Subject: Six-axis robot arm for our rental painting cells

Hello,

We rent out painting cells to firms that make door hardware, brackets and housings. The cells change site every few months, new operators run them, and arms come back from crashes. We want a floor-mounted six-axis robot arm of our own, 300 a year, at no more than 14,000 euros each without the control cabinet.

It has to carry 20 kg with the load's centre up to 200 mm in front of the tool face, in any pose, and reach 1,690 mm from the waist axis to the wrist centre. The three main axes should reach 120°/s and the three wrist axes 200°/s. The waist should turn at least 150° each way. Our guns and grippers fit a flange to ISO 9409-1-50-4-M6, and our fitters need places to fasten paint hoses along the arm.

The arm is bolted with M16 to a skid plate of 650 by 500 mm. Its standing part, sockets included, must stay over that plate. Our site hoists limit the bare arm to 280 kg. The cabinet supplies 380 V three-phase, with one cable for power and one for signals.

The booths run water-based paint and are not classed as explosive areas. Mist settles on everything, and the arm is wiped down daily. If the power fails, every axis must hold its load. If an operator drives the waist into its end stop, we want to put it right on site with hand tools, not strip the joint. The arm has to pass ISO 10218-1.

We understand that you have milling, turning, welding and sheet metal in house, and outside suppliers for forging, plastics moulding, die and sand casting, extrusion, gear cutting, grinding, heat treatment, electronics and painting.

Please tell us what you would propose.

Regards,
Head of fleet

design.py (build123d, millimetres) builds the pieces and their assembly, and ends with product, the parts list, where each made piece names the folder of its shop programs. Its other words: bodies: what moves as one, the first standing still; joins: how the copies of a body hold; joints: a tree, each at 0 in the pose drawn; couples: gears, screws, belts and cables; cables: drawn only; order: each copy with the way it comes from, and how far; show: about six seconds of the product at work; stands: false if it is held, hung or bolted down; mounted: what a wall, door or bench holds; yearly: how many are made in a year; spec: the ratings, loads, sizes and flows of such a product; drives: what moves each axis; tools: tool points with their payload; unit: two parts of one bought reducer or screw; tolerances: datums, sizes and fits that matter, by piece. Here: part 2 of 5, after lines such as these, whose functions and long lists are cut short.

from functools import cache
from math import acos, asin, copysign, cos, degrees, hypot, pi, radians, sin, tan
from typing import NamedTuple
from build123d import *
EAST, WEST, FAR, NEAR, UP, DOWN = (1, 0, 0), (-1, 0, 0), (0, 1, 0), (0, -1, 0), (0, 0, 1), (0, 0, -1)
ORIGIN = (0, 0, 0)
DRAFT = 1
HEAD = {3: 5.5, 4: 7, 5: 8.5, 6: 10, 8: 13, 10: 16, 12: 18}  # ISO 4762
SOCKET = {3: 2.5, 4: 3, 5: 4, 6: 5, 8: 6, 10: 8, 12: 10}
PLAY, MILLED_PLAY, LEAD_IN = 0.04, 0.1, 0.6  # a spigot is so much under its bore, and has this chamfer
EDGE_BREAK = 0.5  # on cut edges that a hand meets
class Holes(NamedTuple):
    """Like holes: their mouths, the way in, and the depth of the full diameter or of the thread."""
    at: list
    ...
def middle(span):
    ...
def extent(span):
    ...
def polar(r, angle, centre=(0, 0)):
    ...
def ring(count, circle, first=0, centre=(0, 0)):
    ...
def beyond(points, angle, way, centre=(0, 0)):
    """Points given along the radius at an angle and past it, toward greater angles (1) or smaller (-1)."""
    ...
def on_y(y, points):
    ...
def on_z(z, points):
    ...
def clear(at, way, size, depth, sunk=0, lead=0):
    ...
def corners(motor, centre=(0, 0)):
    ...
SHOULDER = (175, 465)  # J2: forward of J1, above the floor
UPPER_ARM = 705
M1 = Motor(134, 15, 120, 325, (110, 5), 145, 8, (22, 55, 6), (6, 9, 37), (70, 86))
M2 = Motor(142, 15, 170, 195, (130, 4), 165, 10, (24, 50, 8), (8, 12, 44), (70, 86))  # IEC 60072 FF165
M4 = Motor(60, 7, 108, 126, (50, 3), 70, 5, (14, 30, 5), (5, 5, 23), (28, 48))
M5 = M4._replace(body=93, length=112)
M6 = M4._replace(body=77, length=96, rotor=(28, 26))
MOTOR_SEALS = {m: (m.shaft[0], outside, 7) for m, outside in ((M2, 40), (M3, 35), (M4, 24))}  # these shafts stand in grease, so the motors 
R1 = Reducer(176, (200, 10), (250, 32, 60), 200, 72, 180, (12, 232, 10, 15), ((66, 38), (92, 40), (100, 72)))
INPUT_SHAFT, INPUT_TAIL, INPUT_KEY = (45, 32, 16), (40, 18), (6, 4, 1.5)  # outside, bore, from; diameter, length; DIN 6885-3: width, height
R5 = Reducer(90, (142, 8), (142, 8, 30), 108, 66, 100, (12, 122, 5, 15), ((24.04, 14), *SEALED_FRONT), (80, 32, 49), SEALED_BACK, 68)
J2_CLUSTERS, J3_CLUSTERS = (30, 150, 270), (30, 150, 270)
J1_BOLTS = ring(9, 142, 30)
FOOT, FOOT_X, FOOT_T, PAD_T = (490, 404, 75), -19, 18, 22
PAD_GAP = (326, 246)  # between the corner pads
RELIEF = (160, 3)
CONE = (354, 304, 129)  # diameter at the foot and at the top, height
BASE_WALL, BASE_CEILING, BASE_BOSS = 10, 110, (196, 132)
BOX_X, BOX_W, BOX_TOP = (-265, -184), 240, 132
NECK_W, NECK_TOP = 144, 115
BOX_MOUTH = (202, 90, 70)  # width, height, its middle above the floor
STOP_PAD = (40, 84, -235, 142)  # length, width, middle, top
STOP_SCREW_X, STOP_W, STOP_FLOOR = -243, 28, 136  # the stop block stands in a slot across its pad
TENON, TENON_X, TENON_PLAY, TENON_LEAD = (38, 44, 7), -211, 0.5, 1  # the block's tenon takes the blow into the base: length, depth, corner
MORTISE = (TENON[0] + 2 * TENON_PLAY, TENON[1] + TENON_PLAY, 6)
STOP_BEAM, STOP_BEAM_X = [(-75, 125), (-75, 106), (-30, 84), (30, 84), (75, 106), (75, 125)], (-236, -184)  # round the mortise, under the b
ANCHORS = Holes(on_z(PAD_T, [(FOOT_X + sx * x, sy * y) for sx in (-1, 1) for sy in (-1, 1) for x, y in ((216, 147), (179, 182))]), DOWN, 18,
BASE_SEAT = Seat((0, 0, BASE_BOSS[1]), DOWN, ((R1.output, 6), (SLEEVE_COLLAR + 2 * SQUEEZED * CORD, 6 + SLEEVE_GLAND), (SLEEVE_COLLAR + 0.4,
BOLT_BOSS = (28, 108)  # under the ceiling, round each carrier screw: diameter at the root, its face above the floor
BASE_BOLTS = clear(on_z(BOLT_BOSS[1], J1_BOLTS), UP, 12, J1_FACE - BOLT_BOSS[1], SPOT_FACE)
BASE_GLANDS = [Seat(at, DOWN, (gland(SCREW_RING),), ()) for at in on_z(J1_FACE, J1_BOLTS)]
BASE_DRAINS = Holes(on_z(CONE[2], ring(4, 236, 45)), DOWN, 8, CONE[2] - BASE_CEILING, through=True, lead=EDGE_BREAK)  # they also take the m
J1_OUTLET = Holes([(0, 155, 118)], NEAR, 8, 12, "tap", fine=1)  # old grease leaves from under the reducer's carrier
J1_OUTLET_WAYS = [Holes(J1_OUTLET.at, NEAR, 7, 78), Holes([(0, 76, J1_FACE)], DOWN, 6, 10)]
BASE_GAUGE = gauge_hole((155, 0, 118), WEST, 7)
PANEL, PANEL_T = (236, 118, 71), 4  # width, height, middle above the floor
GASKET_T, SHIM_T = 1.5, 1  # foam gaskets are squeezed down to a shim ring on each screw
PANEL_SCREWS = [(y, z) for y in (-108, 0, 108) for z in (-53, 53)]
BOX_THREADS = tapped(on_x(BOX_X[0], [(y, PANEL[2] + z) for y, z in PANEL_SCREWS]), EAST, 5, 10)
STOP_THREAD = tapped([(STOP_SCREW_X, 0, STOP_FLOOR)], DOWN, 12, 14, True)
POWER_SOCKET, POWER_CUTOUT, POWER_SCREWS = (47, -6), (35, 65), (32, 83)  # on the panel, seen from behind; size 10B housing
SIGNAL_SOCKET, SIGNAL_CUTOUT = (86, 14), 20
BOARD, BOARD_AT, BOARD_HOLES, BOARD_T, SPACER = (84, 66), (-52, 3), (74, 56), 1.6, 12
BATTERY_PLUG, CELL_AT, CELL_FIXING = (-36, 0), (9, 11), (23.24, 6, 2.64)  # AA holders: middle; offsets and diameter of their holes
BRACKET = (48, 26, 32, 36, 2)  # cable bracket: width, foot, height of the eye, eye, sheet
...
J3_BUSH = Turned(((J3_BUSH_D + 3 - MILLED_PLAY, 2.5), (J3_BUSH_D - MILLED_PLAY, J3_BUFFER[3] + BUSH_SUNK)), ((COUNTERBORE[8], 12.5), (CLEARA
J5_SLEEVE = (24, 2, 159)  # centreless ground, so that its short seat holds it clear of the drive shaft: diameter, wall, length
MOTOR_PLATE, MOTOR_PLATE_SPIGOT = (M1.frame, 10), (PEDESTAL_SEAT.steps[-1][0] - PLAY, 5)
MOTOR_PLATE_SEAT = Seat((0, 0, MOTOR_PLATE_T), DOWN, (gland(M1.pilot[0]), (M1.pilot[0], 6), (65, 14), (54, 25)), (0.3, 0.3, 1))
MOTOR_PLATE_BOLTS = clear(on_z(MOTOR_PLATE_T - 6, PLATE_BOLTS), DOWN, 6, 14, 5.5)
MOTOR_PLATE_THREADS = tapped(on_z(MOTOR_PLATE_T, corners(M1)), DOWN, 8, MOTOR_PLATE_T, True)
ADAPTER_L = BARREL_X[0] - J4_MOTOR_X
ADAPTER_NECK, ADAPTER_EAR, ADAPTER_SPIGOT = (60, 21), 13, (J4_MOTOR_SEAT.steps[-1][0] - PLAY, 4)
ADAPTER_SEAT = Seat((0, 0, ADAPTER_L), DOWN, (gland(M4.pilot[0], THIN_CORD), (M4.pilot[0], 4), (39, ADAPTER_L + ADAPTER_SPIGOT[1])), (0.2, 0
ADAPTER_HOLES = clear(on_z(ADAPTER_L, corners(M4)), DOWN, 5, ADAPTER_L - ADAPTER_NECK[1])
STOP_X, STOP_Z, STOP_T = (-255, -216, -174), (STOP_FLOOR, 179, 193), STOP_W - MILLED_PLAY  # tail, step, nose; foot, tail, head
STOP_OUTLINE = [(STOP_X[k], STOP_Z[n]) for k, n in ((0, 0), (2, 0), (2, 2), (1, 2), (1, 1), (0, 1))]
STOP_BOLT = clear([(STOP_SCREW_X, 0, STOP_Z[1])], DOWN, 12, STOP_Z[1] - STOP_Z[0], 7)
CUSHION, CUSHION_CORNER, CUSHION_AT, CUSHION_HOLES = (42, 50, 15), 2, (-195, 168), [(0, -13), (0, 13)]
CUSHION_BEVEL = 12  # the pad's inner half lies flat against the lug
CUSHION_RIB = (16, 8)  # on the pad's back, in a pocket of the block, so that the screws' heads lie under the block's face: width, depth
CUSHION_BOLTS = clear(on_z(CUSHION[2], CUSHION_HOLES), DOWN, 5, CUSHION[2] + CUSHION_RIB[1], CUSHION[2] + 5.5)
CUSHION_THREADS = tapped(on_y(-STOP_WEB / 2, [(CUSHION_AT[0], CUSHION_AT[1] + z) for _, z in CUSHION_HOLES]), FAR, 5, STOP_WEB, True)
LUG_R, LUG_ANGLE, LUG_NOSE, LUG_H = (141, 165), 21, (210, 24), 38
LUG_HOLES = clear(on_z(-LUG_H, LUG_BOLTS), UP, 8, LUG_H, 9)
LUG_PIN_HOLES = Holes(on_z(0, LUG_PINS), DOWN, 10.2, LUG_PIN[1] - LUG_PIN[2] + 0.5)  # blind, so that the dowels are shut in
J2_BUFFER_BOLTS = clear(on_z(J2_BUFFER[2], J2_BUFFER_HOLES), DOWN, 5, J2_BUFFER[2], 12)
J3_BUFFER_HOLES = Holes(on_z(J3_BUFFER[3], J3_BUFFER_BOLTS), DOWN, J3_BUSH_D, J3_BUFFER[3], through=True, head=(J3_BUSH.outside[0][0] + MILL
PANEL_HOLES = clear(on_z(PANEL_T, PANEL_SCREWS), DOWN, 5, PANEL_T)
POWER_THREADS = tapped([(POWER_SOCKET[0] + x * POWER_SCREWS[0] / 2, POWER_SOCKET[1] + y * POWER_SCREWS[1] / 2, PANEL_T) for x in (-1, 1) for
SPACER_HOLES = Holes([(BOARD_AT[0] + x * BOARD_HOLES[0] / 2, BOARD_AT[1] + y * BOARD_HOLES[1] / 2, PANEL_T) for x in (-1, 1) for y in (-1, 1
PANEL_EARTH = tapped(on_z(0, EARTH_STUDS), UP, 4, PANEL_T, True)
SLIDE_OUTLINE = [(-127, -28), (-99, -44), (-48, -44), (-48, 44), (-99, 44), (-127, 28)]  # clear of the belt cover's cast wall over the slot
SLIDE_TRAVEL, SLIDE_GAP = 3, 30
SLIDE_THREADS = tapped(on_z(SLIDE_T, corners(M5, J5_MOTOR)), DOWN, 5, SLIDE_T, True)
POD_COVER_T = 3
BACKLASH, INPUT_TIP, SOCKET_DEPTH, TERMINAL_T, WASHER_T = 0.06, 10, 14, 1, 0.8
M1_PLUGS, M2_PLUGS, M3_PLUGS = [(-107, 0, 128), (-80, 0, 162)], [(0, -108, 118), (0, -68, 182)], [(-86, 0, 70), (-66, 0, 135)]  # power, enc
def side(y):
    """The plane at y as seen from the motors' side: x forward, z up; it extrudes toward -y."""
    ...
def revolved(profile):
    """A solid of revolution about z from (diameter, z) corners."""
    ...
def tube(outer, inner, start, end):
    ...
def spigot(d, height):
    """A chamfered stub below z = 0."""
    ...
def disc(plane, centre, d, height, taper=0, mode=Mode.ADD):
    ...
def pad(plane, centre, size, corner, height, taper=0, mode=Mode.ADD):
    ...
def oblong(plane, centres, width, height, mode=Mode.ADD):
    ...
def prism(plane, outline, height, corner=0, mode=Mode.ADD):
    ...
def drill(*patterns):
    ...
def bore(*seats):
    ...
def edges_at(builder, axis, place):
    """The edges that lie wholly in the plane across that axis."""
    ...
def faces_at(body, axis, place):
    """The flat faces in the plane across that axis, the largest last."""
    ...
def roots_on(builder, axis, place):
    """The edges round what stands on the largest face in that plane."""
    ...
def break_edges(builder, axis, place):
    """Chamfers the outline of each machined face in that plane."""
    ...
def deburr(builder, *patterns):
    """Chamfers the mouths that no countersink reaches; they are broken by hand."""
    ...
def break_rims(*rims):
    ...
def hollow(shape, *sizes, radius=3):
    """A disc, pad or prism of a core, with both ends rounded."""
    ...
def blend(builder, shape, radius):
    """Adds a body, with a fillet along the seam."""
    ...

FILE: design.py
# ================================================================ castings
@cache
def base_skin():
    with BuildPart(mode=Mode.PRIVATE) as box:
        pad(Plane.XY, (middle(BOX_X) - 2, 0), (extent(BOX_X) + 8, BOX_W + 4), 6, BOX_TOP, DRAFT)
        fillet(edges_at(box, Axis.Z, BOX_TOP), 3)
        pad(Plane.XY.offset(BOX_TOP), (STOP_PAD[2], 0), STOP_PAD[:2], 4, STOP_PAD[3] - BOX_TOP, 3)
        fillet(roots_on(box, Axis.Z, BOX_TOP), 3)
    with BuildPart(mode=Mode.PRIVATE) as neck:
        pad(Plane.XY, (BOX_X[1] + 30, 0), (100, NECK_W), 0, NECK_TOP, DRAFT)
        fillet(edges_at(neck, Axis.Z, NECK_TOP).filter_by(Axis.X), 5)
    with BuildPart(mode=Mode.PRIVATE) as cone:
        with BuildSketch(Plane.XZ) as half:
            Polygon((0, 0), (CONE[0] / 2 + 8, 0), (CONE[0] / 2 + 8, FOOT_T), (CONE[0] / 2, FOOT_T), (CONE[1] / 2, CONE[2]), (0, CONE[2]), align=None)
            fillet(half.vertices().filter_by(lambda v: 0 < v.X <= CONE[0] / 2), 5)
        revolve(axis=Axis.Z)
    with BuildPart(mode=Mode.PRIVATE) as body:
        add(neck.part)
        blend(body, box.part, 6)
        blend(body, cone.part, 4)
    with BuildPart(mode=Mode.PRIVATE) as skin:
        pad(Plane.XY, (FOOT_X, 0), FOOT[:2], FOOT[2], PAD_T, DRAFT)
        for size in ((PAD_GAP[0], 2 * FOOT[1]), (2 * FOOT[0], PAD_GAP[1])):
            pad(Plane.XY.offset(PAD_T), (FOOT_X, 0), size, 0, FOOT_T - PAD_T, 30, Mode.SUBTRACT)
        add(body.part)
        disc(Plane.XY.offset(CONE[2]), (0, 0), BASE_BOSS[0], BASE_BOSS[1] - CONE[2], 3)
    return skin.part


@cache
def base_room():
    """Inside the cone, the neck and the connector box."""
    with BuildPart(mode=Mode.PRIVATE) as room:
        add(revolved([(0, -1), (CONE[0] - 16, -1), (CONE[1] - 14, BASE_CEILING), (0, BASE_CEILING)]))
        fillet(edges_at(room, Axis.Z, BASE_CEILING), 8)
        for place in J1_BOLTS:
            disc(Plane.XY.offset(BASE_CEILING), place, BOLT_BOSS[0], BOLT_BOSS[1] - BASE_CEILING, 30, Mode.SUBTRACT)
        disc(Plane.XY, (0, 0), 56, BASE_BOSS[1] + 1)
        pad(Plane.YZ.offset(-100), (0, 60), (NECK_W - 24, 90), 10, -110)
        hollow(pad, Plane.YZ.offset(BOX_X[0] + 16), (0, 69), (BOX_W - 2 * BASE_WALL, 106), 8, extent(BOX_X) - 16 - BASE_WALL)
        pad(Plane.YZ.offset(BOX_X[0] - 10), (0, BOX_MOUTH[2]), BOX_MOUTH[:2], 8, 30)
        prism(Plane.YZ.offset(STOP_BEAM_X[0]), STOP_BEAM, extent(STOP_BEAM_X), 2, Mode.SUBTRACT)
    return room.part


def make_base():
    skin, room = base_skin(), base_room()
    with BuildPart() as base:
        add(skin)
        add(room, mode=Mode.SUBTRACT)
        split(bisect_by=Plane.YZ.offset(BOX_X[0]), keep=Keep.TOP)
        rear, sole = (faces_at(base, *plane)[-1].outer_wire().edges() for plane in ((Axis.X, BOX_X[0]), (Axis.Z, 0)))
        chamfer(rear + [edge for edge in sole if edge not in rear], EDGE_BREAK)
        break_edges(base, Axis.Z, STOP_PAD[3])
        pad(Plane.XY, (0, 0), (RELIEF[0], 2 * FOOT[1]), 0, RELIEF[1], mode=Mode.SUBTRACT)
        chamfer(edges_at(base, Axis.Z, RELIEF[1]).filter_by(Axis.X), EDGE_BREAK)
        pad(Plane.XY.offset(STOP_FLOOR), (STOP_PAD[2], 0), (2 * STOP_PAD[0], STOP_W), 0, STOP_PAD[3] - STOP_FLOOR, mode=Mode.SUBTRACT)
        pad(Plane.XY.offset(STOP_FLOOR), (TENON_X, 0), (MORTISE[0], STOP_W), MORTISE[2], -MORTISE[1], mode=Mode.SUBTRACT)
        bore(BASE_SEAT, *BASE_GLANDS)
        drill(ANCHORS, BASE_BOLTS, BASE_DRAINS, BOX_THREADS, STOP_THREAD, BASE_EARTH, BRACKET_THREADS["base"], *J1_OUTLET_WAYS, J1_OUTLET, BASE_GAUGE)
        deburr(base, BASE_DRAINS)
    return base.part


@cache
def turntable_skin():
    x, z = SHOULDER
    with BuildPart(mode=Mode.PRIVATE) as table:
        with BuildSketch(Plane.XY.offset(RIM_Z[0])) as rim:
            Circle(RIM / 2)
            Rectangle(*EAR)
            fillet(rim.vertices().filter_by(lambda v: abs(v.Y) > 1), 6)
        extrude(amount=extent(RIM_Z))
        fillet(edges_at(table, Axis.Z, RIM_Z[1]), 2)
        disc(Plane.XY.offset(RIM_Z[1]), (0, 0), DRUM, DECK - RIM_Z[1], DRAFT)
        fillet(edges_at(table, Axis.Z, DECK), 6)
        disc(Plane.XY.offset(RIM_Z[0]), (0, 0), SKIRT, SKIRT_Z - RIM_Z[0], DRAFT)
        roots = edges_at(table, Axis.Z, RIM_Z[0]) + edges_at(table, Axis.Z, RIM_Z[1])
        fillet(roots.filter_by(lambda e: e.is_closed), 3)
    with BuildPart(mode=Mode.PRIVATE) as leg:
        prism(side(LEG_Y), [(55, DECK - 32), (130, DECK - 32), (176, DECK - 12), polar(SHOULDER_D / 2 - 1, -46, SHOULDER), SHOULDER, (40, z)], LEG_Y - SHOULDER_Y[1] + 2, 12)
        fillet(edges_at(leg, Axis.Y, LEG_Y) + edges_at(leg, Axis.Y, SHOULDER_Y[1] - 2), 3)
    with BuildPart(mode=Mode.PRIVATE) as web:
        with BuildSketch(side(WEB_Y)) as outline:
            Polygon((-148, DECK - 10), (90, DECK - 10), (90, 576), (-148, 345), align=None)
            fillet(outline.vertices().filter_by(lambda v: v.X < 0 and v.Y > DECK), 60)
            with Locations((2, DECK + 17)):
                RectangleRounded(96, 74, 16, mode=Mode.SUBTRACT)
        extrude(amount=WEB_Y - SHOULDER_Y[1] + 2)
        fillet(edges_at(web, Axis.Y, WEB_Y) + edges_at(web, Axis.Y, SHOULDER_Y[1] - 2), 3)
        prism(side(WEB_Y), [(-62, 352), (30, 352), (30, 442)], -5, 8, Mode.SUBTRACT)
        pad(side(SHOULDER_Y[1] - 2), (-87, 313), (30, 46), 4, -3, 20)
    with BuildPart(mode=Mode.PRIVATE) as frame:
        centre, size, corner = LEG_WINDOW
        with BuildSketch(side(LEG_Y + 10)):
            with Locations(centre):
                RectangleRounded(*(length + 2 * LEG_FRAME for length in size), corner + LEG_FRAME)
                RectangleRounded(*size, corner, mode=Mode.SUBTRACT)
        extrude(amount=LEG_Y + 11 - SHOULDER_Y[0])
        fillet(edges_at(frame, Axis.Y, SHOULDER_Y[0] - 1), 3)
    with BuildPart(mode=Mode.PRIVATE) as motor_pad:
        with BuildSketch(side(SHOULDER_RECESS[1])) as outline:
            with Locations(SHOULDER):
                RectangleRounded(166, 166, 18)
            with Locations(J2_GREASE.at[0][::2]):
                Circle(13)
            fillet(outline.vertices().filter_by(lambda v: abs(v.X - x) < 20).group_by(Axis.Y)[0], 2.5)
        extrude(amount=4)
        fillet(edges_at(motor_pad, Axis.Y, SHOULDER_RECESS[1] - 4), 1.5)
    with BuildPart(mode=Mode.PRIVATE) as eye:
        prism(side(8), [(x - 36, z + 120), (x + 36, z + 120), (x + 15, z + 198), (x - 15, z + 198)], -LIFTING_EYE.depth)
        fillet(eye.edges(), 3)
    with BuildPart(mode=Mode.PRIVATE) as drum:
        disc(side(SHOULDER_Y[1]), SHOULDER, SHOULDER_D, extent(SHOULDER_Y))
        fillet(edges_at(drum, Axis.Y, SHOULDER_Y[0]), 4)
        blend(drum, eye.part, 5)
    with BuildPart(mode=Mode.PRIVATE) as skin:
        add(table.part)
        blend(skin, leg.part, 5)
        pad(side(SHOULDER_Y[1] + 9), *LEG_WINDOW, 110, mode=Mode.SUBTRACT)
        prism(side(LEG_Y - 1), [(62, DECK + 8), (79, DECK + 8), (79, 322), (152, 322), (152, DECK + 8), (174, DECK + 8), (250, 360), (50, 440)], -9, 5, Mode.SUBTRACT)
        prism(side(22), [(67, DECK + 2), (166, DECK + 2), (243, 360), (54, 440)], 44, 5, Mode.SUBTRACT)
        add([web.part, drum.part, frame.part])
        disc(Plane.XY.offset(DECK - 10), J1_MOTOR, PEDESTAL, PEDESTAL_TOP - DECK + 10)
        for place in ring(4, 100, 15, J1_MOTOR):
            disc(Plane.XY.offset(DECK - 10), place, 22, PEDESTAL_TOP - DECK + 10)
        disc(Plane.XY.offset(z + 70), (80, 0), 28, 44)
        for (angle, way), root in zip(J2_STOPS, J2_LUG_ROOTS):
            prism(side(J2_LUG_END), beyond(J2_LUG, angle, way, SHOULDER), J2_LUG_END - root, 2)
            foot = Plane(*on_y(0, beyond([(J2_GUSSET[0], J2_LUG_BACK - 3)], angle, way, SHOULDER)), FAR, *on_y(0, [polar(1, angle)]))
            prism(foot, [(WEB_Y + 10, 0), (J2_LUG_END, 0), (WEB_Y + 10, way * J2_GUSSET[2])][::way], J2_GUSSET[1])
        disc(side(SHOULDER_Y[0]), SHOULDER, SHOULDER_RECESS[0], SHOULDER_Y[0] - SHOULDER_RECESS[1], 3, Mode.SUBTRACT)
        fillet(edges_at(skin, Axis.Y, SHOULDER_RECESS[1]), 5)
        add(motor_pad.part)
        fillet(roots_on(skin, Axis.Y, SHOULDER_RECESS[1]), 2)
        pad(side(SHOULDER_RECESS[1]), SHOULDER, (M2.frame + 2, M2.frame + 2), 14, SHOULDER_RECESS[1] - J2_MOTOR_Y)
    return skin.part


@cache
def turntable_room():
    """Inside the skirt, round the J1 gears and up the motor's pedestal."""
    (d, floor, ceiling), (foot, crest, rise) = GEAR_ROOM, FLOOR_RAMP
    with BuildPart(mode=Mode.PRIVATE) as room:
        add(revolved([(0, floor), (foot, floor), (crest, floor + rise), (d, floor + rise), (d, ceiling), (0, ceiling)]))
        fillet(room.edges().filter_by(GeomType.CIRCLE), 5)
        add(tube(CENTRE_BOSS[0], 0, CENTRE_BOSS[1], ceiling), mode=Mode.SUBTRACT)
        pad(Plane.XY.offset(floor), (d / 2, 0), (36, 124), 6, 8, 10, Mode.SUBTRACT)  # a boss over the stop lug's dowels and screws
        for angle in FEED_POSTS:
            oblong(Plane.XY.offset(floor), [polar(r, angle) for r in (FEED_POST[0], d)], FEED_POST[1], ceiling - floor, Mode.SUBTRACT)
            fillet(room.edges(Select.NEW), 4)
        add(revolved([(0, SKIRT_Z - 1), (SKIRT_BORE, SKIRT_Z - 1), (SKIRT_BORE, J1_CASE_Z), (R1.pilot - 8, J1_CASE_Z), (R1.pilot - 8, floor + 1), (60, floor + 1), (60, DECK + 1), (0, DECK + 1)]))
        disc(Plane.XY.offset(floor + 1), J1_MOTOR, 50, PEDESTAL_TOP - floor)
        add(Pos(*J1_MOTOR) * tube(66, 0, PINION_BEARING_SEAT.at[2], PEDESTAL_TOP + 1))
    return room.part


def make_turntable():
    skin, room = turntable_skin(), turntable_room()
    with BuildPart() as turntable:
        add(skin)
        add(room, mode=Mode.SUBTRACT)
        bore(J1_CASE_SEAT, J1_BEARING_SEAT, PEDESTAL_SEAT, PINION_BEARING_SEAT, J2_CASE_SEAT, J2_MOTOR_SEAT)
        drill(J1_CASE_THREADS, PEDESTAL_THREADS, J2_CASE_THREADS, J2_MOTOR_THREADS, *J2_BUFFER_THREADS, LUG_THREADS, LUG_PIN_SEATS, LIFTING_EYE, J1_GREASE, J2_GREASE)
        drill(BRACKET_THREADS["turntable"], RIM_HOLES, WEB_HOLES, DECK_THREADS, DECK_EARTH, SKIRT_WINDOW, SKIRT_GAUGE, J2_ZERO_HOLE)
        deburr(turntable, RIM_HOLES, LIFTING_EYE, WEB_HOLES, SKIRT_WINDOW)
        break_rims(SHOULDER_RIM)
        break_edges(turntable, Axis.Y, J2_MOTOR_Y)
        break_edges(turntable, Axis.Z, RIM_Z[0])
    return turntable.part


def arm_blank(inset, back_corner, belly_corner):
    """The upper arm's waisted plan crossed with its bowed side view, less a wall all round."""
    big, small = (r - inset for r in ARM_ENDS)
    with BuildPart(mode=Mode.PRIVATE) as blank:
        for y in (ARM_BOSS, 235):
            less = (y - ARM_FACE - 20) * tan(radians(DRAFT))
            with BuildSketch(side(y)):
                with BuildLine():
                    start, end = polar(big - less, 14), polar(small - less, -9, (0, UPPER_ARM))
                    edge = Spline(start, *[(x - inset - less, z) for x, z in ARM_EDGE], end, tangents=[polar(1, 104), polar(1, 81)])
                    mirror(edge, Plane.YZ)
                    CenterArc((0, 0), big - less, 166, 208)
                    CenterArc((0, UPPER_ARM), small - less, -9, 198)
                make_face()
        loft(ruled=True)
        with BuildSketch(Plane.YZ.offset(-150)):
            with BuildLine():
                back = Spline(*[(y - inset, z) for y, z in ARM_BACK])
                belly = Spline(*[(y + inset, z) for y, z in ARM_BELLY], tangents=[(0, 1), (0, 1)])
                Polyline(back @ 0, (ARM_FACE + inset, ARM_BACK[0][1]), belly @ 0)
                Polyline(back @ 1, (ARM_FACE + inset, ARM_BACK[-1][1]), belly @ 1)
            make_face()
        extrude(amount=300, mode=Mode.INTERSECT)
        flanks = [e for f in blank.faces() if abs(f.normal_at().Y) < 0.1 for e in f.edges()]
        rims = ShapeList(e for e in flanks if flanks.count(e) == 1)
        crown = blank.faces().filter_by(lambda f: f.normal_at().Y > 0.5)[0].edges()
        fillet([e for e in rims if e not in crown], belly_corner)
        fillet(blank.faces().filter_by(lambda f: f.normal_at().Y > 0.5)[0].edges(), back_corner)
    return blank.part


@cache
def upper_arm_skin():
    blank, (radius, width, half, _) = arm_blank(0, 12, 8), J3_BUFFER
    with BuildPart(mode=Mode.PRIVATE) as boss:
        pad(side(J2_BOSS[2]), (0, J2_BOSS[1]), (J2_BOSS[0],) * 2, 8, J2_BOSS[2] - ARM_RIB_Y)
    with BuildPart(mode=Mode.PRIVATE) as skin:
        add(blank)
        blend(skin, boss.part, 4)
        for seat in ARM_SEATS:
            disc(side(ARM_BOSS), seat.at[::2], seat.steps[0][0] + 13, -12)
        with BuildSketch(side(ARM_BOSS)):
            with BuildLine(mode=Mode.PRIVATE):
                line = CenterArc((0, UPPER_ARM), radius, 270 - half, 2 * half)
            SlotArc(line, width + 2)
        extrude(amount=-24)
        prism(side(116), [(-28, -95), (-18, -158), (18, -158), (28, -95)], ARM_EAR_HOLE.depth, 8)
        for z in HOSE_PADS:
            with BuildPart(mode=Mode.PRIVATE) as hose_pad:
                pad(side(HOSE_PAD_Y - 14), (0, z), (62, 34), 9, -14, 10)
                fillet(edges_at(hose_pad, Axis.Y, HOSE_PAD_Y), 2)
            blend(skin, hose_pad.part, 3)
    return skin.part


@cache
def upper_arm_room():
    """The hollow, the two recesses with their bolting pads, and the two round openings."""
    blank = arm_blank(ARM_WALL, 6, 6)
    with BuildPart(mode=Mode.PRIVATE) as room:
        add(blank)
        pad(side(0), (0, 352), (300, 560), 0, -300, mode=Mode.INTERSECT)
        for z, r in zip((0, UPPER_ARM), ARM_ENDS):
            disc(side(ARM_FLOOR + 4), (0, z), 2 * r + 4, 50, mode=Mode.SUBTRACT)
        disc(side(ARM_FLOOR), (0, 0), 2 * ARM_RECESSES[0], -110, DRAFT)
        with BuildSketch(side(ARM_FLOOR)):
            with BuildLine():
                top = CenterArc((0, UPPER_ARM), ARM_RECESSES[1], -22, 224)
                tip = CenterArc((0, UPPER_ARM - 88), 45, 202, 136)
                Line(top @ 1, tip @ 0)
                Line(tip @ 1, top @ 0)
            make_face()
        extrude(amount=-110, taper=DRAFT)
        for a in J2_CLUSTERS:
            prism(side(ARM_PADS), [polar(r, a + t) for r, t in ((52, -22), (72, -26), (76, -38), (125, -38), (135, 0), (125, 38), (76, 38), (72, 26), (52, 22))], 10, 5, Mode.SUBTRACT)
        for a in J3_CLUSTERS:
            prism(side(ARM_PADS), [polar(r, a + t, (0, UPPER_ARM)) for r, t in ((24, 0), (58, -31), (68, -16), (68, 16), (58, 31))], 10, 7, Mode.SUBTRACT)
        pad(side(ARM_RIB_Y), (0, J2_BOSS[1]), (300, J2_BOSS[0]), 0, ARM_RIB_Y - ARM_FACE, mode=Mode.SUBTRACT)
        for place in BUSH_PLACES:
            disc(side(ARM_FLOOR), place, J3_BUSH_D + 4, ARM_FLOOR - ARM_FACE, mode=Mode.SUBTRACT)
        for x in (-32, 32):
            prism(Plane.YZ.offset(x - 3), [(110, 560), (150, 560), (150, 585), (128, 640), (110, 640)], 6, mode=Mode.SUBTRACT)
        for z in ARM_OPENINGS:
            disc(side(ARM_FACE + 10), (0, z), ARM_OPENING_D, -45)
    return room.part


def make_upper_arm():
    skin, room = upper_arm_skin(), upper_arm_room()
    with BuildPart() as arm:
        add(skin)
        add(room, mode=Mode.SUBTRACT)
        break_edges(arm, Axis.Y, ARM_BOSS)
        break_edges(arm, Axis.Y, J2_BOSS[2])
        bore(*ARM_SEATS, *BUSH_SEATS)
        drill(*ARM_BOLTS, J2_BOSS_THREAD, BUFFER_THREADS, ARM_GREASE, ARM_EAR_HOLE, ARM_ZERO_HOLE, HOSE_PAD_THREADS, ARM_DRAINS, ARM_EARTH, BRACKET_THREADS["upper arm"], BRACKET_THREADS["arm top"])
        deburr(arm, ARM_EAR_HOLE, ARM_DRAINS)
    return arm.part


def oval_loft(rows):
    """A smooth body along x through ellipses: x, middle y, middle z, half width, half height."""
    with BuildPart(mode=Mode.PRIVATE) as body:
        for x, y, z, wide, high in rows:
            with BuildSketch(Plane.YZ.offset(x)):
                with Locations((y, z)):
                    Ellipse(high, wide, rotation=-90)
        loft()
    return body.part

@cache
def elbow_skin():
    outer = oval_loft(HOOD)
    inner = oval_loft([(x, y, z, wide - HOOD_WALL, high - HOOD_WALL) for x, y, z, wide, high in HOOD[1:]])
    with BuildPart(mode=Mode.PRIVATE) as pocket:
        add(inner)
        split(bisect_by=Plane.XY.offset(HOOD_FLOOR), keep=Keep.TOP)
    with BuildPart(mode=Mode.PRIVATE) as hood:
        add(outer)
        add(pocket.part, mode=Mode.SUBTRACT)
        pad(side(ELBOW_Y[0]), (BARREL_X[0] - 99, 100), (200, 300), 0, -100, mode=Mode.INTERSECT)
    with BuildPart(mode=Mode.PRIVATE) as ear:
        prism(side(J3_EAR_Y[1]), beyond(J3_EAR, *J3_STOP), extent(J3_EAR_Y), 3)
    with BuildPart(mode=Mode.PRIVATE) as back_ear:
        prism(side(J3_EAR_Y[1]), beyond(J3_BACK_EAR, *J3_BACK_STOP), extent(J3_EAR_Y), 3)
        (_, root), (rim, _) = J3_BACK_EAR_SLOPE
        add(facing(ORIGIN, FAR) * revolved([*J3_BACK_EAR_SLOPE, (rim, root)]), mode=Mode.SUBTRACT)
    with BuildPart(mode=Mode.PRIVATE) as rib:
        with BuildSketch(side(44)):
            with BuildLine():
                outside = Spline((52, -88), (90, -63), (119, -28), (136, 15), (142, 55), (148, 100))  # it flares into the barrel
                inside = Spline((50, -76), (83, -54), (109, -23), (125, 17), (126, 55), (109, 100))
                Line(outside @ 0, inside @ 0)
                Line(outside @ 1, inside @ 1)
            make_face()
        extrude(amount=110)
        prism(Plane.YZ, [(14, -95), (50, -95), (50, 100), (-62, 100), (-38, -10)], 200, mode=Mode.INTERSECT)
        fillet([e for e in rib.edges() if e.center().Y < 12 and e.bounding_box().size.Z > 20], 3)
    with BuildPart(mode=Mode.PRIVATE) as lip:
        with BuildSketch(side(ELBOW_Y[0] + 6)):
            with BuildLine(mode=Mode.PRIVATE):
                brow = CenterArc((0, 0), ELBOW_D / 2 - 6, 60, 48)
            SlotArc(brow, 8)
            SlotCenterPoint((74, (brow @ 0).Y), brow @ 0, 8)
        extrude(amount=13)
        fillet(edges_at(lip, Axis.Y, ELBOW_Y[0] - 7), 2.5)
    with BuildPart(mode=Mode.PRIVATE) as gusset:  # behind the barrel, low down
        with BuildSketch(Plane.XY.offset(64)):
            with BuildLine():
                sweep_in = RadiusArc((50, 22), (96, -40), 110)
                Polyline(sweep_in @ 1, (96, 22), sweep_in @ 0)
            make_face()
        extrude(amount=9, dir=UP)
        fillet(gusset.edges().filter_by(GeomType.CIRCLE), 3)
    with BuildPart(mode=Mode.PRIVATE) as ridges:
        for x in HOSE_RIDGES:
            oblong(Plane.XY.offset(HOSE_RIDGE[2]), [(x, -HOSE_RIDGE[0] / 2), (x, HOSE_RIDGE[0] / 2)], HOSE_RIDGE[1], -16)
        fillet(edges_at(ridges, Axis.Z, HOSE_RIDGE[2]), 1.5)
    with BuildPart(mode=Mode.PRIVATE) as barrel:
        disc(Plane.YZ.offset(BARREL_X[0]), J4_AXIS, BARREL, extent(BARREL_X))
        fillet(edges_at(barrel, Axis.X, BARREL_X[0]), 1)
        fillet(edges_at(barrel, Axis.X, BARREL_X[1]), 2.5)
        blend(barrel, rib.part, 8)
        blend(barrel, ridges.part, 3)
    with BuildPart(mode=Mode.PRIVATE) as skin:
        disc(side(ELBOW_Y[1]), (0, 0), ELBOW_D, extent(ELBOW_Y))
        fillet(edges_at(skin, Axis.Y, ELBOW_Y[0]), 3)
        prism(side(42), [(-66, 66), (50, -82), (88, -57), (114, -25), (131, 20), (136, 90), (-40, 90)], 42 - ELBOW_Y[0])
        add([barrel.part, hood.part, lip.part, gusset.part, ear.part, back_ear.part])
        pad(side(ELBOW_Y[0]), (0, 0), (120, 120), 12, ELBOW_Y[0] - J3_MOTOR_Y)
        disc(side(ELBOW_Y[0]), J3_GREASE.at[0][::2], 22, ELBOW_Y[0] - J3_MOTOR_Y)
        prism(side(43), [(120, -17), (144, -17), (144, 6), (130, 14)], 14, 2)  # zero mark
        for ties in (RIB_TIES, HOOD_TIES):
            for at in ties.at:
                disc(Plane(at, z_dir=ties.way), (0, 0), *TIE_BOSS)
        disc(side(ELBOW_Y[1]), (0, 0), ELBOW_D + 1, -40, mode=Mode.SUBTRACT)
        disc(Plane(J4_GREASE.at[0], z_dir=J4_GREASE.way), (0, 0), 17, -18, mode=Mode.SUBTRACT)
        disc(side(ELBOW_Y[0]), HOOD_EYE[:2], HOOD_EYE[2], -60, mode=Mode.SUBTRACT)
    return skin.part


def make_elbow_housing():
    skin = elbow_skin()
    with BuildPart() as elbow:
        add(skin)
        bore(J3_CASE_SEAT, J3_MOTOR_SEAT, J4_CASE_SEAT, J4_MOTOR_SEAT)
        drill(J3_CASE_THREADS, J3_MOTOR_THREADS, J4_CASE_THREADS, J4_MOTOR_THREADS, J3_GREASE, J4_GREASE, J4_OUTLET)
        drill(HOSE_THREADS, ELBOW_EARTH, RIB_TIES, HOOD_TIES, J3_EAR_THREAD, ZERO_PIN, BARREL_GAUGE)
        deburr(elbow, RIB_TIES, HOOD_TIES, ZERO_PIN)
        break_rims(ELBOW_RIM)
        break_edges(elbow, Axis.Y, J3_MOTOR_Y)
    return elbow.part


@cache
def forearm_tube_skin():
    (flange, thick), (long, wide, count) = TUBE_FLANGE, TUBE_RIB
    (between, width, _), (place, top) = HOSE_RIDGE, TUBE_RIDGE
    with BuildPart(mode=Mode.PRIVATE) as ridge:
        oblong(side(top), [(-between / 2, place), (between / 2, place)], width, 16)
        fillet(edges_at(ridge, Axis.Y, top), 1.5)
    with BuildPart(mode=Mode.PRIVATE) as skin:
        with BuildSketch(Plane.XY.offset(thick)) as star:  # the ribs' root blends flare where their crests run into the tube
            Circle(TUBE_D / 2 - 0.2)
            with PolarLocations(TUBE_D / 2, count):
                Rectangle(flange - TUBE_D, wide)
            fillet(star.vertices().filter_by(lambda v: Vector(v).length < TUBE_D / 2), TUBE_RIB_ROOT)
        extrude(amount=long)
        add(revolved([(0, thick), (flange - 4, thick), (TUBE_D - 0.2, thick + long), (0, thick + long)]), mode=Mode.INTERSECT)
        add(revolved([(0, 0), (flange - 2 * EDGE_BREAK, 0), (flange, EDGE_BREAK), (flange, thick - TUBE_BACK_CHAMFER), (flange - 2 * TUBE_BACK_CHAMFER, thick),
                      (TUBE_D, thick), (TUBE_D, TUBE_L / 2), (0, TUBE_L / 2)]))
        blend(skin, ridge.part, 3)
        mirror(about=Plane.XY.offset(TUBE_L / 2))
    return skin.part


def forearm_tube_room(past):
    wide, narrow = TUBE_BORE
    with BuildPart(mode=Mode.PRIVATE) as room:
        add(revolved([(0, -past), (narrow, -past), (narrow, 10), (wide, 26), (wide, TUBE_L / 2), (0, TUBE_L / 2)]))
        for x, y in TUBE_LUGS:
            oblong(Plane.XY.offset(-past), [(x, y), (copysign(wide, x), y)], TUBE_LUG[0], past + TUBE_LUG[1], Mode.SUBTRACT)
        mirror(about=Plane.XY.offset(TUBE_L / 2))
    return room.part


def make_forearm_tube():
    skin, (d, high) = forearm_tube_skin(), TUBE_SPIGOT
    stub, (wide, floor), back = spigot(d - MILLED_PLAY, high), TUBE_SEAT, TUBE_FLANGE[1]
    seat = revolved([(0, floor), (wide, floor), (wide, back - EDGE_BREAK), (wide + 2 * EDGE_BREAK, back), (0, back)])  # its edge is broken by hand
    with BuildPart() as forearm:
        add(skin)
        with Locations(*[Plane((0, 0, z), z_dir=way) for z, way in TUBE_ENDS]):
            add(stub)
        add(forearm_tube_room(high), mode=Mode.SUBTRACT)
        for z, way in TUBE_ENDS:
            with Locations(*[Plane(at, z_dir=way) for at in on_z(z, TUBE_SEATS)]):
                add(seat, mode=Mode.SUBTRACT)
        drill(*TUBE_HOLES, *TUBE_PINS, *TUBE_STRAP_THREADS, TUBE_HOSE_THREADS)
    return forearm.part


def case_outline(inset=0):
    """The belt case and its cover, seen along J5."""
    with BuildSketch(mode=Mode.PRIVATE) as outline:
        with Locations((middle(CASE_X), 0)):
            Rectangle(extent(CASE_X) - 2 * inset, CASE_H - 2 * inset)
        fillet(outline.vertices().group_by(Axis.X)[0], CASE_CORNER - inset)
        fillet(outline.vertices().group_by(Axis.X)[-1], CASE_H / 2 - 1 - inset)
    return outline.sketch


@cache
def forearm_head_skin():
    cone, case = oval_loft([(x, (a + b) / 2, 0, (b - a) / 2, high) for x, a, b, high in HEAD_CONE]), case_outline()
    with BuildPart(mode=Mode.PRIVATE) as skin:
        disc(side(HEAD_Y[1]), (0, 0), HEAD_D, extent(HEAD_Y))
        fillet(edges_at(skin, Axis.Y, HEAD_Y[1]), 6)
        blend(skin, cone, 6)
        extrude(side(CASE_Y) * case, CASE_Y - 38)
        pad(side(38), (middle(CASE_X) + 2, 0), (extent(CASE_X) - 10, CASE_H - 4), CASE_CORNER, 20)
        disc(side(HEAD_Y[0]), (0, 0), HEAD_D + 2, 40, mode=Mode.SUBTRACT)
    return skin.part


@cache
def forearm_head_room():
    """Round the J5 motor and the drive shaft."""
    cone = oval_loft([(-128, 0, 0, 48, 50), (-100, 0, 0, 48, 57), (-80, 2, 0, 44, 59)])
    with BuildPart(mode=Mode.PRIVATE) as room:
        add(cone)
        disc(Plane.YZ.offset(HEAD_X - 1), (0, 0), HEAD_MOUTH, 20)
        pad(side(CASE_Y + 1), (J5_MOTOR[0] - 0.5, 0), (65, 65), 8, M5.body + 3)
        pad(side(CASE_Y + 1), (middle(PLUG_WINDOW), 0), (extent(PLUG_WINDOW), PLUG_WINDOW[2]), 5, 45)
        disc(side(0), J5_MOTOR, 37, 43)
        hollow(disc, side(37), (0, 0), 124, 34)
        hollow(pad, side(57), (-66, 0), (48, 86), 8, 53)  # the leads pass over and under the motor
        hollow(pad, side(30), (-66, 0), (46, 96), 8, 25)
        hollow(disc, side(J5_BEARING_SEAT.at[1]), (0, 0), 72, 30)
        disc(side(10), (0, 0), R5.pilot - 6, 40)
    return room.part


def make_forearm_head():
    skin, room = forearm_head_skin(), forearm_head_room()
    with BuildPart() as head:
        add(skin)
        add(room, mode=Mode.SUBTRACT)
        bore(HEAD_SEAT, J5_CASE_SEAT, J5_BEARING_SEAT)
        drill(*HEAD_THREADS, HEAD_PIN, J5_CASE_THREADS, CASE_THREADS, HEAD_GAUGE)
        break_rims(HEAD_RIM)
    return head.part


@cache
def belt_cover_skin():
    outer = case_outline()
    with BuildPart(mode=Mode.PRIVATE) as skin:
        extrude(outer, COVER_H, taper=2)
        fillet(edges_at(skin, Axis.Z, COVER_H), 9)
    return skin.part


@cache
def belt_cover_room():
    inner = case_outline(COVER_WALL)
    with BuildPart(mode=Mode.PRIVATE) as room:
        extrude(inner, COVER_H - COVER_WALL, taper=2)
        fillet(edges_at(room, Axis.Z, COVER_H - COVER_WALL), 5)
        for place in COVER_BOLTS:
            disc(Plane.XY.offset(COVER_H), place, 25, -COVER_H, 2, Mode.SUBTRACT)
    return room.part


def make_belt_cover():
    skin, room = belt_cover_skin(), belt_cover_room()
    with BuildPart() as cover:
        add(skin)
        add(room, mode=Mode.SUBTRACT)
        drill(COVER_HOLES)
    return cover.part


def pod_outline(plane, height):
    pad(plane, (middle(POD_X), middle(POD_Z)), (extent(POD_X), extent(POD_Z)), POD_CORNER, height)


def pod_duct(plane, width, length, mode=Mode.ADD):
    pad(plane, (POD_DUCT[0], POD_DUCT[2] - 15), (width, 30), 4, length, mode=mode)


@cache
def wrist_skin():
    with BuildPart(mode=Mode.PRIVATE) as arm:
        with BuildSketch() as plan:
            with BuildLine():
                curve = Spline(*WRIST_CURVE, tangents=[(1, 0), (0, 1)])
                Polyline(curve @ 1, (WRIST_CURVE[-1][0], 8), (NOSE_X[0] + 2, 8), (NOSE_X[0] + 2, -56), (0, -56), (0, WRIST_CURVE[0][1]), curve @ 0)
            make_face()
            fillet(plan.vertices().sort_by_distance((NOSE_X[0], -56, 0))[0], 20)
        extrude(amount=WRIST_H / 2, both=True)
        fillet(edges_at(arm, Axis.Z, WRIST_H / 2) + edges_at(arm, Axis.Z, -WRIST_H / 2), 6)
    with BuildPart(mode=Mode.PRIVATE) as nose:
        disc(Plane.YZ.offset(NOSE_X[0]), (0, 0), NOSE_D, extent(NOSE_X))
        fillet(edges_at(nose, Axis.X, NOSE_X[0]), 5)
    with BuildPart(mode=Mode.PRIVATE) as skin:
        disc(side(WRIST_Y[1]), (0, 0), WRIST_D, extent(WRIST_Y))
        fillet(edges_at(skin, Axis.Y, WRIST_Y[0]), 2.5)
        blend(skin, arm.part, 6)
        blend(skin, nose.part, 4)
        pod_outline(side(POD_Y), 106)
        for y, top in ((POD_Y - 2, 38), (POD_Y - 11, 44)):  # webs to the nose
            prism(side(y), [(160, -38), (189, -38), (189, top), (160, top)], y + 61)
        disc(side(WRIST_Y[0]), (0, 0), WRIST_RECESS[0], WRIST_Y[0] - WRIST_RECESS[1], 3, Mode.SUBTRACT)
        fillet(edges_at(skin, Axis.Y, WRIST_RECESS[1]), 4)
        fillet(edges_at(skin, Axis.Y, WRIST_Y[0]).filter_by(GeomType.CIRCLE).sort_by(SortBy.RADIUS)[0], 2.5)
    return skin.part


@cache
def wrist_room():
    """The cable's way from J5 and the J6 motor's room."""
    with BuildPart(mode=Mode.PRIVATE) as crescent:  # the core follows the recess into the arm's corners, and leaves an even wall
        with BuildSketch(side(-95)) as outline:
            Rectangle(90, WRIST_H - 2 * WRIST_WALL, align=(Align.MIN, Align.CENTER))
            Circle(WRIST_RECESS[0] / 2 + WRIST_WALL, mode=Mode.SUBTRACT)
            fillet(outline.vertices(), 4)
        extrude(amount=24)
        fillet(crescent.faces().filter_by(Axis.Y).edges(), 3)
    with BuildPart(mode=Mode.PRIVATE) as room:
        hollow(prism, Plane.XY.offset(WRIST_WALL - WRIST_H / 2), [(30, -103), (68, -103), (74, -119), (122, -116), (158, -103), (183, -81), (183, -63), (60, -63), (50, -67), (30, -67)], WRIST_H - 2 * WRIST_WALL, 5)
        add(crescent.part)
        hollow(disc, side(-66), (0, 0), WRIST_D - 16, 38)
        for x in (-33, 33):
            pad(side(-60), (x, 0), (17, 62), 8, 50, mode=Mode.SUBTRACT)
        disc(side(WRIST_Y[1] + 1), (0, 0), 36, 20)
        pad(Plane.YZ.offset(POD_X[0] + 7), (-19, 0), (103, 65), 8, 82)
        pad(side(POD_Y + 1), (middle(POD_X), 0), POD_MOUTH, 6, 20)
        pod_duct(side(POD_Y + 1), POD_BAY[0], POD_Y + 1 - POD_BAY[1])
        pod_duct(side(POD_BAY[1]), POD_DUCT[1], POD_LEDGE)
        pod_duct(side(POD_BAY[1] - POD_LEDGE), extent(POD_X) - 2 * WRIST_WALL, 60)
        pad(Plane.YZ.offset(POD_DUCT[0]), (M6.frame / 2, 0), (17, 24), 3, 52)  # the motor's socket slides in here
    return room.part


def make_wrist_body():
    skin, room = wrist_skin(), wrist_room()
    with BuildPart() as wrist:
        add(skin)
        add(room, mode=Mode.SUBTRACT)
        bore(WRIST_SEAT, NOSE_SEAT)
        drill(WRIST_BOLTS, WRIST_PLUG, NOSE_THREADS, NOSE_HOLE, POD_THREADS, POD_STRAP_THREADS, WRIST_GAUGE)
        break_rims(WRIST_RIM, NOSE_RIM)
    return wrist.part


# ================================================================ turned pieces
def turn(blank):
    add(revolved(blank.contour(blank.outside) + blank.contour(blank.inside)[::-1]))


def broach(keyway):
    pad(Plane.XY.offset(keyway.start), (keyway.reach / 2, 0), (keyway.reach, keyway.width), 0, keyway.end - keyway.start, mode=Mode.SUBTRACT)


def hob(gear):
    """Involute gaps, 20 degrees, with a tooth on +x."""
    m, pitch = gear.module, gear.module * gear.teeth / 2
    base, root = pitch * cos(radians(20)), pitch - 1.25 * m
    unwound = lambda r: degrees(tan(acos(min(base / r, 1))) - acos(min(base / r, 1)))
    half_gap = lambda r: degrees((pi * m / 4 + BACKLASH / 2) / pitch) + unwound(r) - unwound(pitch)
    flank = [polar(r, half_gap(r)) for r in (root + 0.3 * m, pitch - 0.4 * m, pitch + 0.3 * m, pitch + 1.2 * m)]
    foot = (root, flank[0][1] - 0.25 * m)
    with BuildPart(mode=Mode.PRIVATE) as gap:
        with BuildSketch(Plane.XY.offset(gear.start)):
            with BuildLine():
                mirror(Spline(*flank), Plane.XZ)
                Polyline(flank[0], foot, (foot[0], -foot[1]), (flank[0][0], -flank[0][1]))
                Line(flank[-1], (flank[-1][0], -flank[-1][1]))
            make_face()
        extrude(amount=gear.end - gear.start, dir=UP)
    with PolarLocations(0, gear.teeth, 180 / gear.teeth):
        add(gap.part, mode=Mode.SUBTRACT)


def make_j1_cable_sleeve():
    with BuildPart() as sleeve:
        turn(J1_SLEEVE)
    return sleeve.part


def make_j1_pinion():
    with BuildPart() as pinion:
        turn(J1_PINION_BLANK)
        add(tube(J1_PINION_GROOVE[0], 0, *J1_PINION_GROOVE[1:]), mode=Mode.SUBTRACT)
        broach(J1_PINION_KEYWAY)
        hob(J1_PINION)
    return pinion.part


def make_j1_centre_gear():
    with BuildPart() as gear:
        turn(J1_GEAR_BLANK)
        drill(J1_GEAR_BOLTS)
        hob(J1_GEAR)
    return gear.part


def make_j4_pinion():
    with BuildPart() as pinion:
        turn(J4_PINION_BLANK)
        add(tube(J4_PINION_GROOVE[0], 0, *J4_PINION_GROOVE[1:]), mode=Mode.SUBTRACT)
        broach(J4_PINION_KEYWAY)
        hob(J4_PINION)
    return pinion.part


def make_j4_gear():
    with BuildPart() as gear:
        turn(J4_GEAR_BLANK)
        broach(TAIL_KEYWAY)
        drill(*J4_GEAR_SET)
        hob(J4_GEAR)
    return gear.part


def make_j4_hub():
    with BuildPart() as hub:
        turn(J4_HUB)
        drill(J4_HUB_BOLTS, J4_HUB_THREADS, J4_HUB_PIN, J4_HUB_GAUGE)
    return hub.part


def make_j5_drive_shaft():
    with BuildPart() as shaft:
        turn(J5_SHAFT)
        add(tube(PULLEY_SEAT[0] + 1, *CIRCLIP_GROOVE), mode=Mode.SUBTRACT)
        broach(TAIL_KEYWAY)
        with BuildSketch(KEY_SEAT):
            SlotOverall(PULLEY_KEY, INPUT_KEY[0])
        extrude(amount=INPUT_KEY[1], mode=Mode.SUBTRACT)
        drill(*J5_SHAFT_SET)
    return shaft.part


def groove_pulley(teeth, blank):
    (deep, root, flank, corner), (tip, end) = PULLEY_GROOVE, blank.outside[-1]
    with BuildSketch(mode=Mode.PRIVATE) as groove:
        with BuildLine():
            bottom = CenterArc((tip / 2 - deep + root, 0), root, 90 + flank, 180 - 2 * flank)
            Polyline(bottom @ 1, bottom @ 1 + polar(deep, -flank), bottom @ 0 + polar(deep, flank), bottom @ 0)
        make_face()
    with BuildSketch(Plane.XY.offset(end - PULLEY_W), mode=Mode.PRIVATE) as waste:
        Circle(tip)
        Circle(tip / 2, mode=Mode.SUBTRACT)
        with PolarLocations(0, teeth):
            add(groove.sketch)
        fillet(waste.vertices().filter_by(lambda v: abs(Vector(v).length - tip / 2) < 0.01), corner)
    extrude(waste.sketch, PULLEY_W, dir=UP, mode=Mode.SUBTRACT)


def make_j5_motor_pulley():
    with BuildPart() as pulley:
        turn(MOTOR_PULLEY)
        groove_pulley(PULLEY_TEETH[0], MOTOR_PULLEY)
        broach(MOTOR_PULLEY_KEYWAY)
        drill(*MOTOR_PULLEY_SET)
    return pulley.part


def make_j5_driven_pulley():
    with BuildPart() as pulley:
        turn(WRIST_PULLEY)
        groove_pulley(PULLEY_TEETH[1], WRIST_PULLEY)
        broach(WRIST_PULLEY_KEYWAY)
    return pulley.part


def make_j6_housing():
    with BuildPart() as housing:
        turn(J6_HOUSING)
        drill(J6_HOUSING_BOLTS, J6_CASE_THREADS, J6_MOTOR_THREADS, J6_HOUSING_GAUGE)
    return housing.part


def make_tool_flange():
    with BuildPart() as flange:
        turn(TOOL_FLANGE)
        drill(TOOL_THREADS, TOOL_PIN, TOOL_FLANGE_BOLTS, TOOL_FLANGE_GAUGE)
    return flange.part


def make_j3_buffer_bush():
    with BuildPart() as bush:
        turn(J3_BUSH)
    return bush.part


def plain_tube(d, wall, length):
    with BuildPart() as sleeve:
        with BuildSketch():
            Circle(d / 2)
            Circle(d / 2 - wall, mode=Mode.SUBTRACT)
        extrude(amount=length)
    return sleeve.part


def make_j4_cable_sleeve():
    with BuildPart() as sleeve:
        turn(J4_SLEEVE)
    return sleeve.part


def make_j5_cable_sleeve():
    return plain_tube(*J5_SLEEVE)


# ================================================================ milled pieces
def make_j1_motor_plate():
    with BuildPart() as plate:
        pad(Plane.XY, (0, 0), (MOTOR_PLATE[0],) * 2, MOTOR_PLATE[1], MOTOR_PLATE_T)
        add(spigot(*MOTOR_PLATE_SPIGOT))
        bore(MOTOR_PLATE_SEAT)
        drill(MOTOR_PLATE_BOLTS, MOTOR_PLATE_THREADS, *CLIP_THREADS)
    return plate.part


def adapter_flange():
    with BuildSketch(mode=Mode.PRIVATE) as outline:
        Circle(ADAPTER_NECK[0] / 2)
        for angle in (-45, 45):
            SlotCenterToCenter(M4.circle, ADAPTER_EAR, angle)
        fillet(outline.vertices().filter_by(lambda v: Vector(v).length < ADAPTER_NECK[0] / 2 + 0.1 and abs(v.Y) > 1), 5.5)
    return outline.sketch


def make_j4_motor_adapter():
    flange, (neck, shoulder) = adapter_flange(), ADAPTER_NECK
    with BuildPart() as adapter:
        extrude(Plane.XY.offset(shoulder) * flange, ADAPTER_L - shoulder)
        add([lifted(shoulder) * spigot(neck, shoulder), spigot(*ADAPTER_SPIGOT)])
        bore(ADAPTER_SEAT)
        drill(ADAPTER_HOLES)
    return adapter.part


def stop_block_outline():
    with BuildSketch(mode=Mode.PRIVATE) as outline:
        Polygon(*STOP_OUTLINE, align=None)
        corners_by_step = outline.vertices().filter_by(lambda v: v.Y > STOP_FLOOR).sort_by_distance((STOP_X[1], STOP_Z[1], 0))
        fillet(corners_by_step[1:], 1)
        fillet(outline.vertices().sort_by_distance((STOP_X[1], STOP_Z[1], 0))[0], 9)
    return outline.sketch


def make_j1_stop_block():
    outline = stop_block_outline()
    with BuildPart() as block:
        extrude(side(STOP_T / 2) * outline, STOP_T)
        pad(Plane.XY.offset(STOP_FLOOR), (TENON_X, 0), (TENON[0], STOP_T), TENON[2], -TENON[1])
        chamfer(edges_at(block, Axis.Z, STOP_FLOOR - TENON[1]), TENON_LEAD)
        for way in (-1, 1):
            oblong(side(way * STOP_T / 2), [at[::2] for at in CUSHION_THREADS.at], CUSHION_RIB[0], way * CUSHION_RIB[1], Mode.SUBTRACT)
        drill(STOP_BOLT, CUSHION_THREADS)
    return block.part


def lug_outline():
    with BuildSketch(mode=Mode.PRIVATE) as outline:
        Circle(LUG_R[1])
        Circle(LUG_R[0], mode=Mode.SUBTRACT)
        Polygon((0, 0), polar(200, -LUG_ANGLE), polar(200, LUG_ANGLE), align=None, mode=Mode.INTERSECT)
        with Locations((LUG_NOSE[0], 0)):
            Rectangle(55, LUG_NOSE[1], align=(Align.MAX, Align.CENTER))
        roots = lambda v: abs(abs(v.Y) - LUG_NOSE[1] / 2) < 0.01 and v.X < LUG_R[1]
        fillet(outline.vertices().filter_by(lambda v: not roots(v)), 1.5)
        fillet(outline.vertices().filter_by(roots), 9)
    return outline.sketch


def make_j1_stop_lug():
    outline = lug_outline()
    with BuildPart() as lug:
        extrude(outline, -LUG_H)
        drill(LUG_HOLES, LUG_PIN_HOLES)
    return lug.part


def make_j1_stop_pad():
    width, height, thick = CUSHION
    with BuildPart() as cushion:
        pad(Plane.XY, (0, 0), (width, height), CUSHION_CORNER, thick)
        split(bisect_by=Plane.XY.offset(thick).rotated((0, CUSHION_BEVEL, 0)), keep=Keep.BOTTOM)
        oblong(Plane.XY, CUSHION_HOLES, CUSHION_RIB[0] - 2 * MILLED_PLAY, -CUSHION_RIB[1])
        drill(CUSHION_BOLTS)
    return cushion.part


def make_j2_buffer():
    with BuildPart() as buffer:
        pad(Plane.XY, (0, 0), J2_BUFFER[:2], 2, J2_BUFFER[2])
        drill(J2_BUFFER_BOLTS)
    return buffer.part

def make_j3_buffer():
    radius, width, half, height = J3_BUFFER
    with BuildPart() as buffer:
        with BuildSketch() as outline:
            Circle(radius + width / 2)
            Circle(radius - width / 2, mode=Mode.SUBTRACT)
            Polygon((0, 0), polar(2 * radius, 270 - half), polar(2 * radius, 270 + half), align=None, mode=Mode.INTERSECT)
            fillet(outline.vertices(), 6)
        extrude(amount=height)
        drill(J3_BUFFER_HOLES)
    return buffer.part


# ================================================================ sheet pieces and the board
def make_connector_plate():
    with BuildPart() as plate:
        pad(Plane.XY, (0, 0), PANEL[:2], 4, PANEL_T)
        pad(Plane.XY, POWER_SOCKET, POWER_CUTOUT, 3, PANEL_T, mode=Mode.SUBTRACT)
        disc(Plane.XY, SIGNAL_SOCKET, SIGNAL_CUTOUT + 0.4, PANEL_T, mode=Mode.SUBTRACT)
        drill(PANEL_HOLES, POWER_THREADS, SPACER_HOLES, PANEL_EARTH)
    return plate.part


def shim_notches(points, screw):
    """Room for the shim rings, open toward the gasket's outer edge."""
    with BuildSketch(mode=Mode.PRIVATE) as notches:
        with Locations(*[(x, y + copysign(screw, y)) for x, y in points]):
            SlotCenterToCenter(2 * screw, 2 * screw, rotation=90)
    return notches.sketch


def make_connector_plate_gasket():
    notches = shim_notches(PANEL_SCREWS, 5)
    with BuildPart() as gasket:
        with BuildSketch():
            RectangleRounded(*PANEL[:2], 4)
            with Locations((0, BOX_MOUTH[2] - PANEL[2])):
                RectangleRounded(*BOX_MOUTH[:2], 8, mode=Mode.SUBTRACT)
            add(notches, mode=Mode.SUBTRACT)
        extrude(amount=GASKET_T)
    return gasket.part


def make_j5_motor_plate():
    with BuildPart() as plate:
        with BuildSketch() as outline:
            Polygon(*SLIDE_OUTLINE, align=None)
            fillet(outline.vertices(), 3)
            with Locations(J5_MOTOR):
                Circle(M5.pilot[0] / 2 + 0.2, mode=Mode.SUBTRACT)
                Rectangle(M5.frame, SLIDE_GAP, align=(Align.MAX, Align.CENTER), mode=Mode.SUBTRACT)
            with Locations((STRAP_EYE[0], 0)):
                RectangleRounded(extent(PLUG_WINDOW), PLUG_WINDOW[2], 5, mode=Mode.SUBTRACT)
            with Locations(*SLIDE_BOLTS):
                SlotCenterToCenter(SLIDE_TRAVEL, 5, mode=Mode.SUBTRACT)
        extrude(amount=SLIDE_T)
        drill(SLIDE_THREADS)
    return plate.part


def strap_bar(bolts, screw):
    oblong(Plane.XY, bolts, *STRAP[2:])
    drill(clear(on_z(0, bolts), UP, screw, STRAP[3]))


def strap_eye(centre, gap_angle, outside=STRAP[1]):
    """A ring for a grommet; the lead is laid in through its gap."""
    eye, _, _, sheet = STRAP
    disc(Plane.XY, centre, outside, sheet)
    disc(Plane.XY, centre, eye, sheet, mode=Mode.SUBTRACT)
    prism(Plane.XY, beyond([(0, -STRAP_GAP / 2), (eye, -STRAP_GAP / 2), (eye, STRAP_GAP / 2), (0, STRAP_GAP / 2)], gap_angle, 1, centre), sheet, mode=Mode.SUBTRACT)


def make_cable_strap():
    with BuildPart() as strap:
        strap_bar(STRAP_BOLTS, 4)
        strap_eye(STRAP_EYE, 180)
    return strap.part


def make_forearm_strap():
    with BuildPart() as strap:
        strap_bar(TUBE_LUGS, 4)
        oblong(Plane.XY, TUBE_EYES, *STRAP[2:])
        for centre, angle in zip(TUBE_EYES, (90, 270)):
            strap_eye(centre, angle)
    return strap.part


def make_wrist_strap():
    with BuildPart() as strap:
        strap_bar(POD_STRAP_BOLTS, 3)
        strap_eye(POD_EYE, 90, STRAP[1] - 2)
    return strap.part


def make_belt_cover_gasket():
    outer, inner = case_outline(), case_outline(COVER_WALL)
    with BuildPart() as gasket:
        with BuildSketch():
            add(outer)
            add(inner, mode=Mode.SUBTRACT)
            with Locations(*COVER_BOLTS):
                Circle(8)
                Circle(4, mode=Mode.SUBTRACT)
            add(outer, mode=Mode.INTERSECT)
        extrude(amount=GASKET_T)
    return gasket.part


def make_wrist_cover():
    with BuildPart() as cover:
        pod_outline(Plane.XY, POD_COVER_T)
        drill(clear(on_z(0, POD_BOLTS), UP, 3, POD_COVER_T))
    return cover.part


def make_wrist_cover_gasket():
    notches = shim_notches(POD_BOLTS[:2], 3)
    with BuildPart() as gasket:
        pod_outline(Plane.XY, GASKET_T)
        pad(Plane.XY, (middle(POD_X), 0), POD_MOUTH, 6, GASKET_T, mode=Mode.SUBTRACT)
        pod_duct(Plane.XY, POD_BAY[0], GASKET_T, Mode.SUBTRACT)
        extrude(notches, GASKET_T, dir=UP, mode=Mode.SUBTRACT)
        drill(Holes(on_z(0, POD_BOLTS[2:]), UP, 6, GASKET_T, through=True))
    return gasket.part


def make_cable_bracket():
    width, foot, height, eye, sheet = BRACKET
    with BuildPart() as bracket:
        with BuildSketch(side(width / 2)) as section:
            Polygon((-foot, 0), (0, 0), (0, height), (-sheet, height), (-sheet, sheet), (-foot, sheet), align=None)
            fillet(section.vertices().sort_by_distance(ORIGIN)[0], 2 * sheet)
            fillet(section.vertices().sort_by_distance((-sheet, sheet, 0))[0], sheet)
        extrude(amount=width)
        disc(Plane.YZ, (0, height), width, -sheet)
        disc(Plane.YZ, (0, height), eye, -sheet, mode=Mode.SUBTRACT)
        pad(Plane.YZ, (0, height + width / 2), (EYE_GAP, width), 0, -sheet, mode=Mode.SUBTRACT)
        drill(clear(on_z(0, BRACKET_HOLES), UP, 5, sheet))
    return bracket.part


def make_battery_board():
    with BuildPart() as board:
        with BuildSketch():
            Rectangle(*BOARD)
            with GridLocations(*BOARD_HOLES, 2, 2):
                Circle(1.6, mode=Mode.SUBTRACT)
            with Locations(*[(CELL_AT[0] + end * CELL_FIXING[0], row * CELL_AT[1] - end * CELL_FIXING[1]) for row in (-1, 1) for end in (-1, 1)]):
                Circle(CELL_FIXING[2] / 2, mode=Mode.SUBTRACT)
        extrude(amount=BOARD_T)
    return board.part


# ================================================================ bought: servo motors
def motor_stack(m):
    """Where magnets, brake and encoder lie along the shaft."""
    magnets = (m.flange + 8, m.flange + 8 + m.rotor[1])
    brake = (magnets[1] + 4, magnets[1] + 4 + round(m.frame / 6))
    return magnets, brake, (brake[1] + 2, brake[1] + 2 + round(m.frame / 8))


def finish_motor(m):
    """Pilot, screw holes, and the room of oil seal, rotor, brake and encoder."""
    magnets, brake, encoder = motor_stack(m)
    add(spigot(m.pilot[0] - PLAY, m.pilot[1]))
    drill(clear(on_z(0, corners(m)), UP, m.screw, m.flange))
    add([tube(m.shaft[0] + 0.1, 0, -m.pilot[1], magnets[0]), tube(m.rotor[0] + 1, 0, magnets[0] - 0.1, brake[0]), tube(0.7 * m.frame, 0, brake[0], encoder[1])], mode=Mode.SUBTRACT)
    if m in MOTOR_SEALS:
        _, outside, width = MOTOR_SEALS[m]
        add(tube(outside, 0, -m.pilot[1], width - m.pilot[1]), mode=Mode.SUBTRACT)


def round_plug(plane, d, length):
    disc(plane, (0, 0), d - 3, length)
    disc(plane.offset(length - 2), (0, 0), d, -0.45 * d)


def cover_screws(z, points, size):
    with BuildSketch(Plane.XY.offset(z), mode=Mode.PRIVATE) as heads:
        with Locations(*points):
            Circle(HEAD[size] / 2)
            RegularPolygon(SOCKET[size] / 2, 6, major_radius=False, mode=Mode.SUBTRACT)
    extrude(heads.sketch, size)


def fluted(m, start, end, bevel, flute):
    """A square housing with bevelled corners and a flute over each screw."""
    with BuildSketch(Plane.XY.offset(start), mode=Mode.PRIVATE) as section:
        Rectangle(m.frame, m.frame)
        chamfer(section.vertices(), bevel)
        with Locations(*ring(4, m.circle + 2 * flute - HEAD[m.screw] - 2, 45)):
            Circle(flute, mode=Mode.SUBTRACT)
        fillet(section.vertices(), m.frame / 40)
    extrude(section.sketch, end - start)


def seamed(m, seams, end, bevel, flute):
    """A fluted housing in lengths, each of which starts with a sunk seam."""
    fluted(m._replace(frame=m.frame - 1.6), seams[0], end, bevel, flute)
    for start, to in zip(seams, (*seams[1:], end)):
        if to > start + 1:
            fluted(m, start + 1, to, bevel, flute)


def j1_motor():
    m = M1
    with BuildPart() as motor:
        fluted(m, m.body, m.length, 24, 18)
        fillet(edges_at(motor, Axis.Z, m.length), 3)
        seamed(m._replace(frame=m.frame + 1.5), (m.flange, m.body - 9, m.body - 1), m.body, 26, 9)
        with BuildSketch(Plane.XY.offset(m.flange)):  # grooves along each flat
            with PolarLocations(m.frame / 2, 4):
                with Locations(*[(0, way * y) for way in (-1, 1) for y in (29, 37)]):
                    Rectangle(2, 2)
        extrude(amount=m.body - m.flange - 8.5, mode=Mode.SUBTRACT)
        pad(Plane.XY, (0, 0), (m.frame, m.frame), 10, m.flange)
        rear = Plane((-m.frame / 2, 0, 0), FAR, WEST)
        pad(rear, (0, -M1_PLUGS[0][2]), (36, 36), 3, 25)
        for (x, _, z), d in zip(M1_PLUGS, (30, 13)):
            round_plug(Plane((-m.frame / 2, 0, z), FAR, WEST), d, -x - m.frame / 2)
        pad(rear, (0, -M1_PLUGS[1][2]), (18, 18), 2, 5)
        finish_motor(m)
    return motor.part
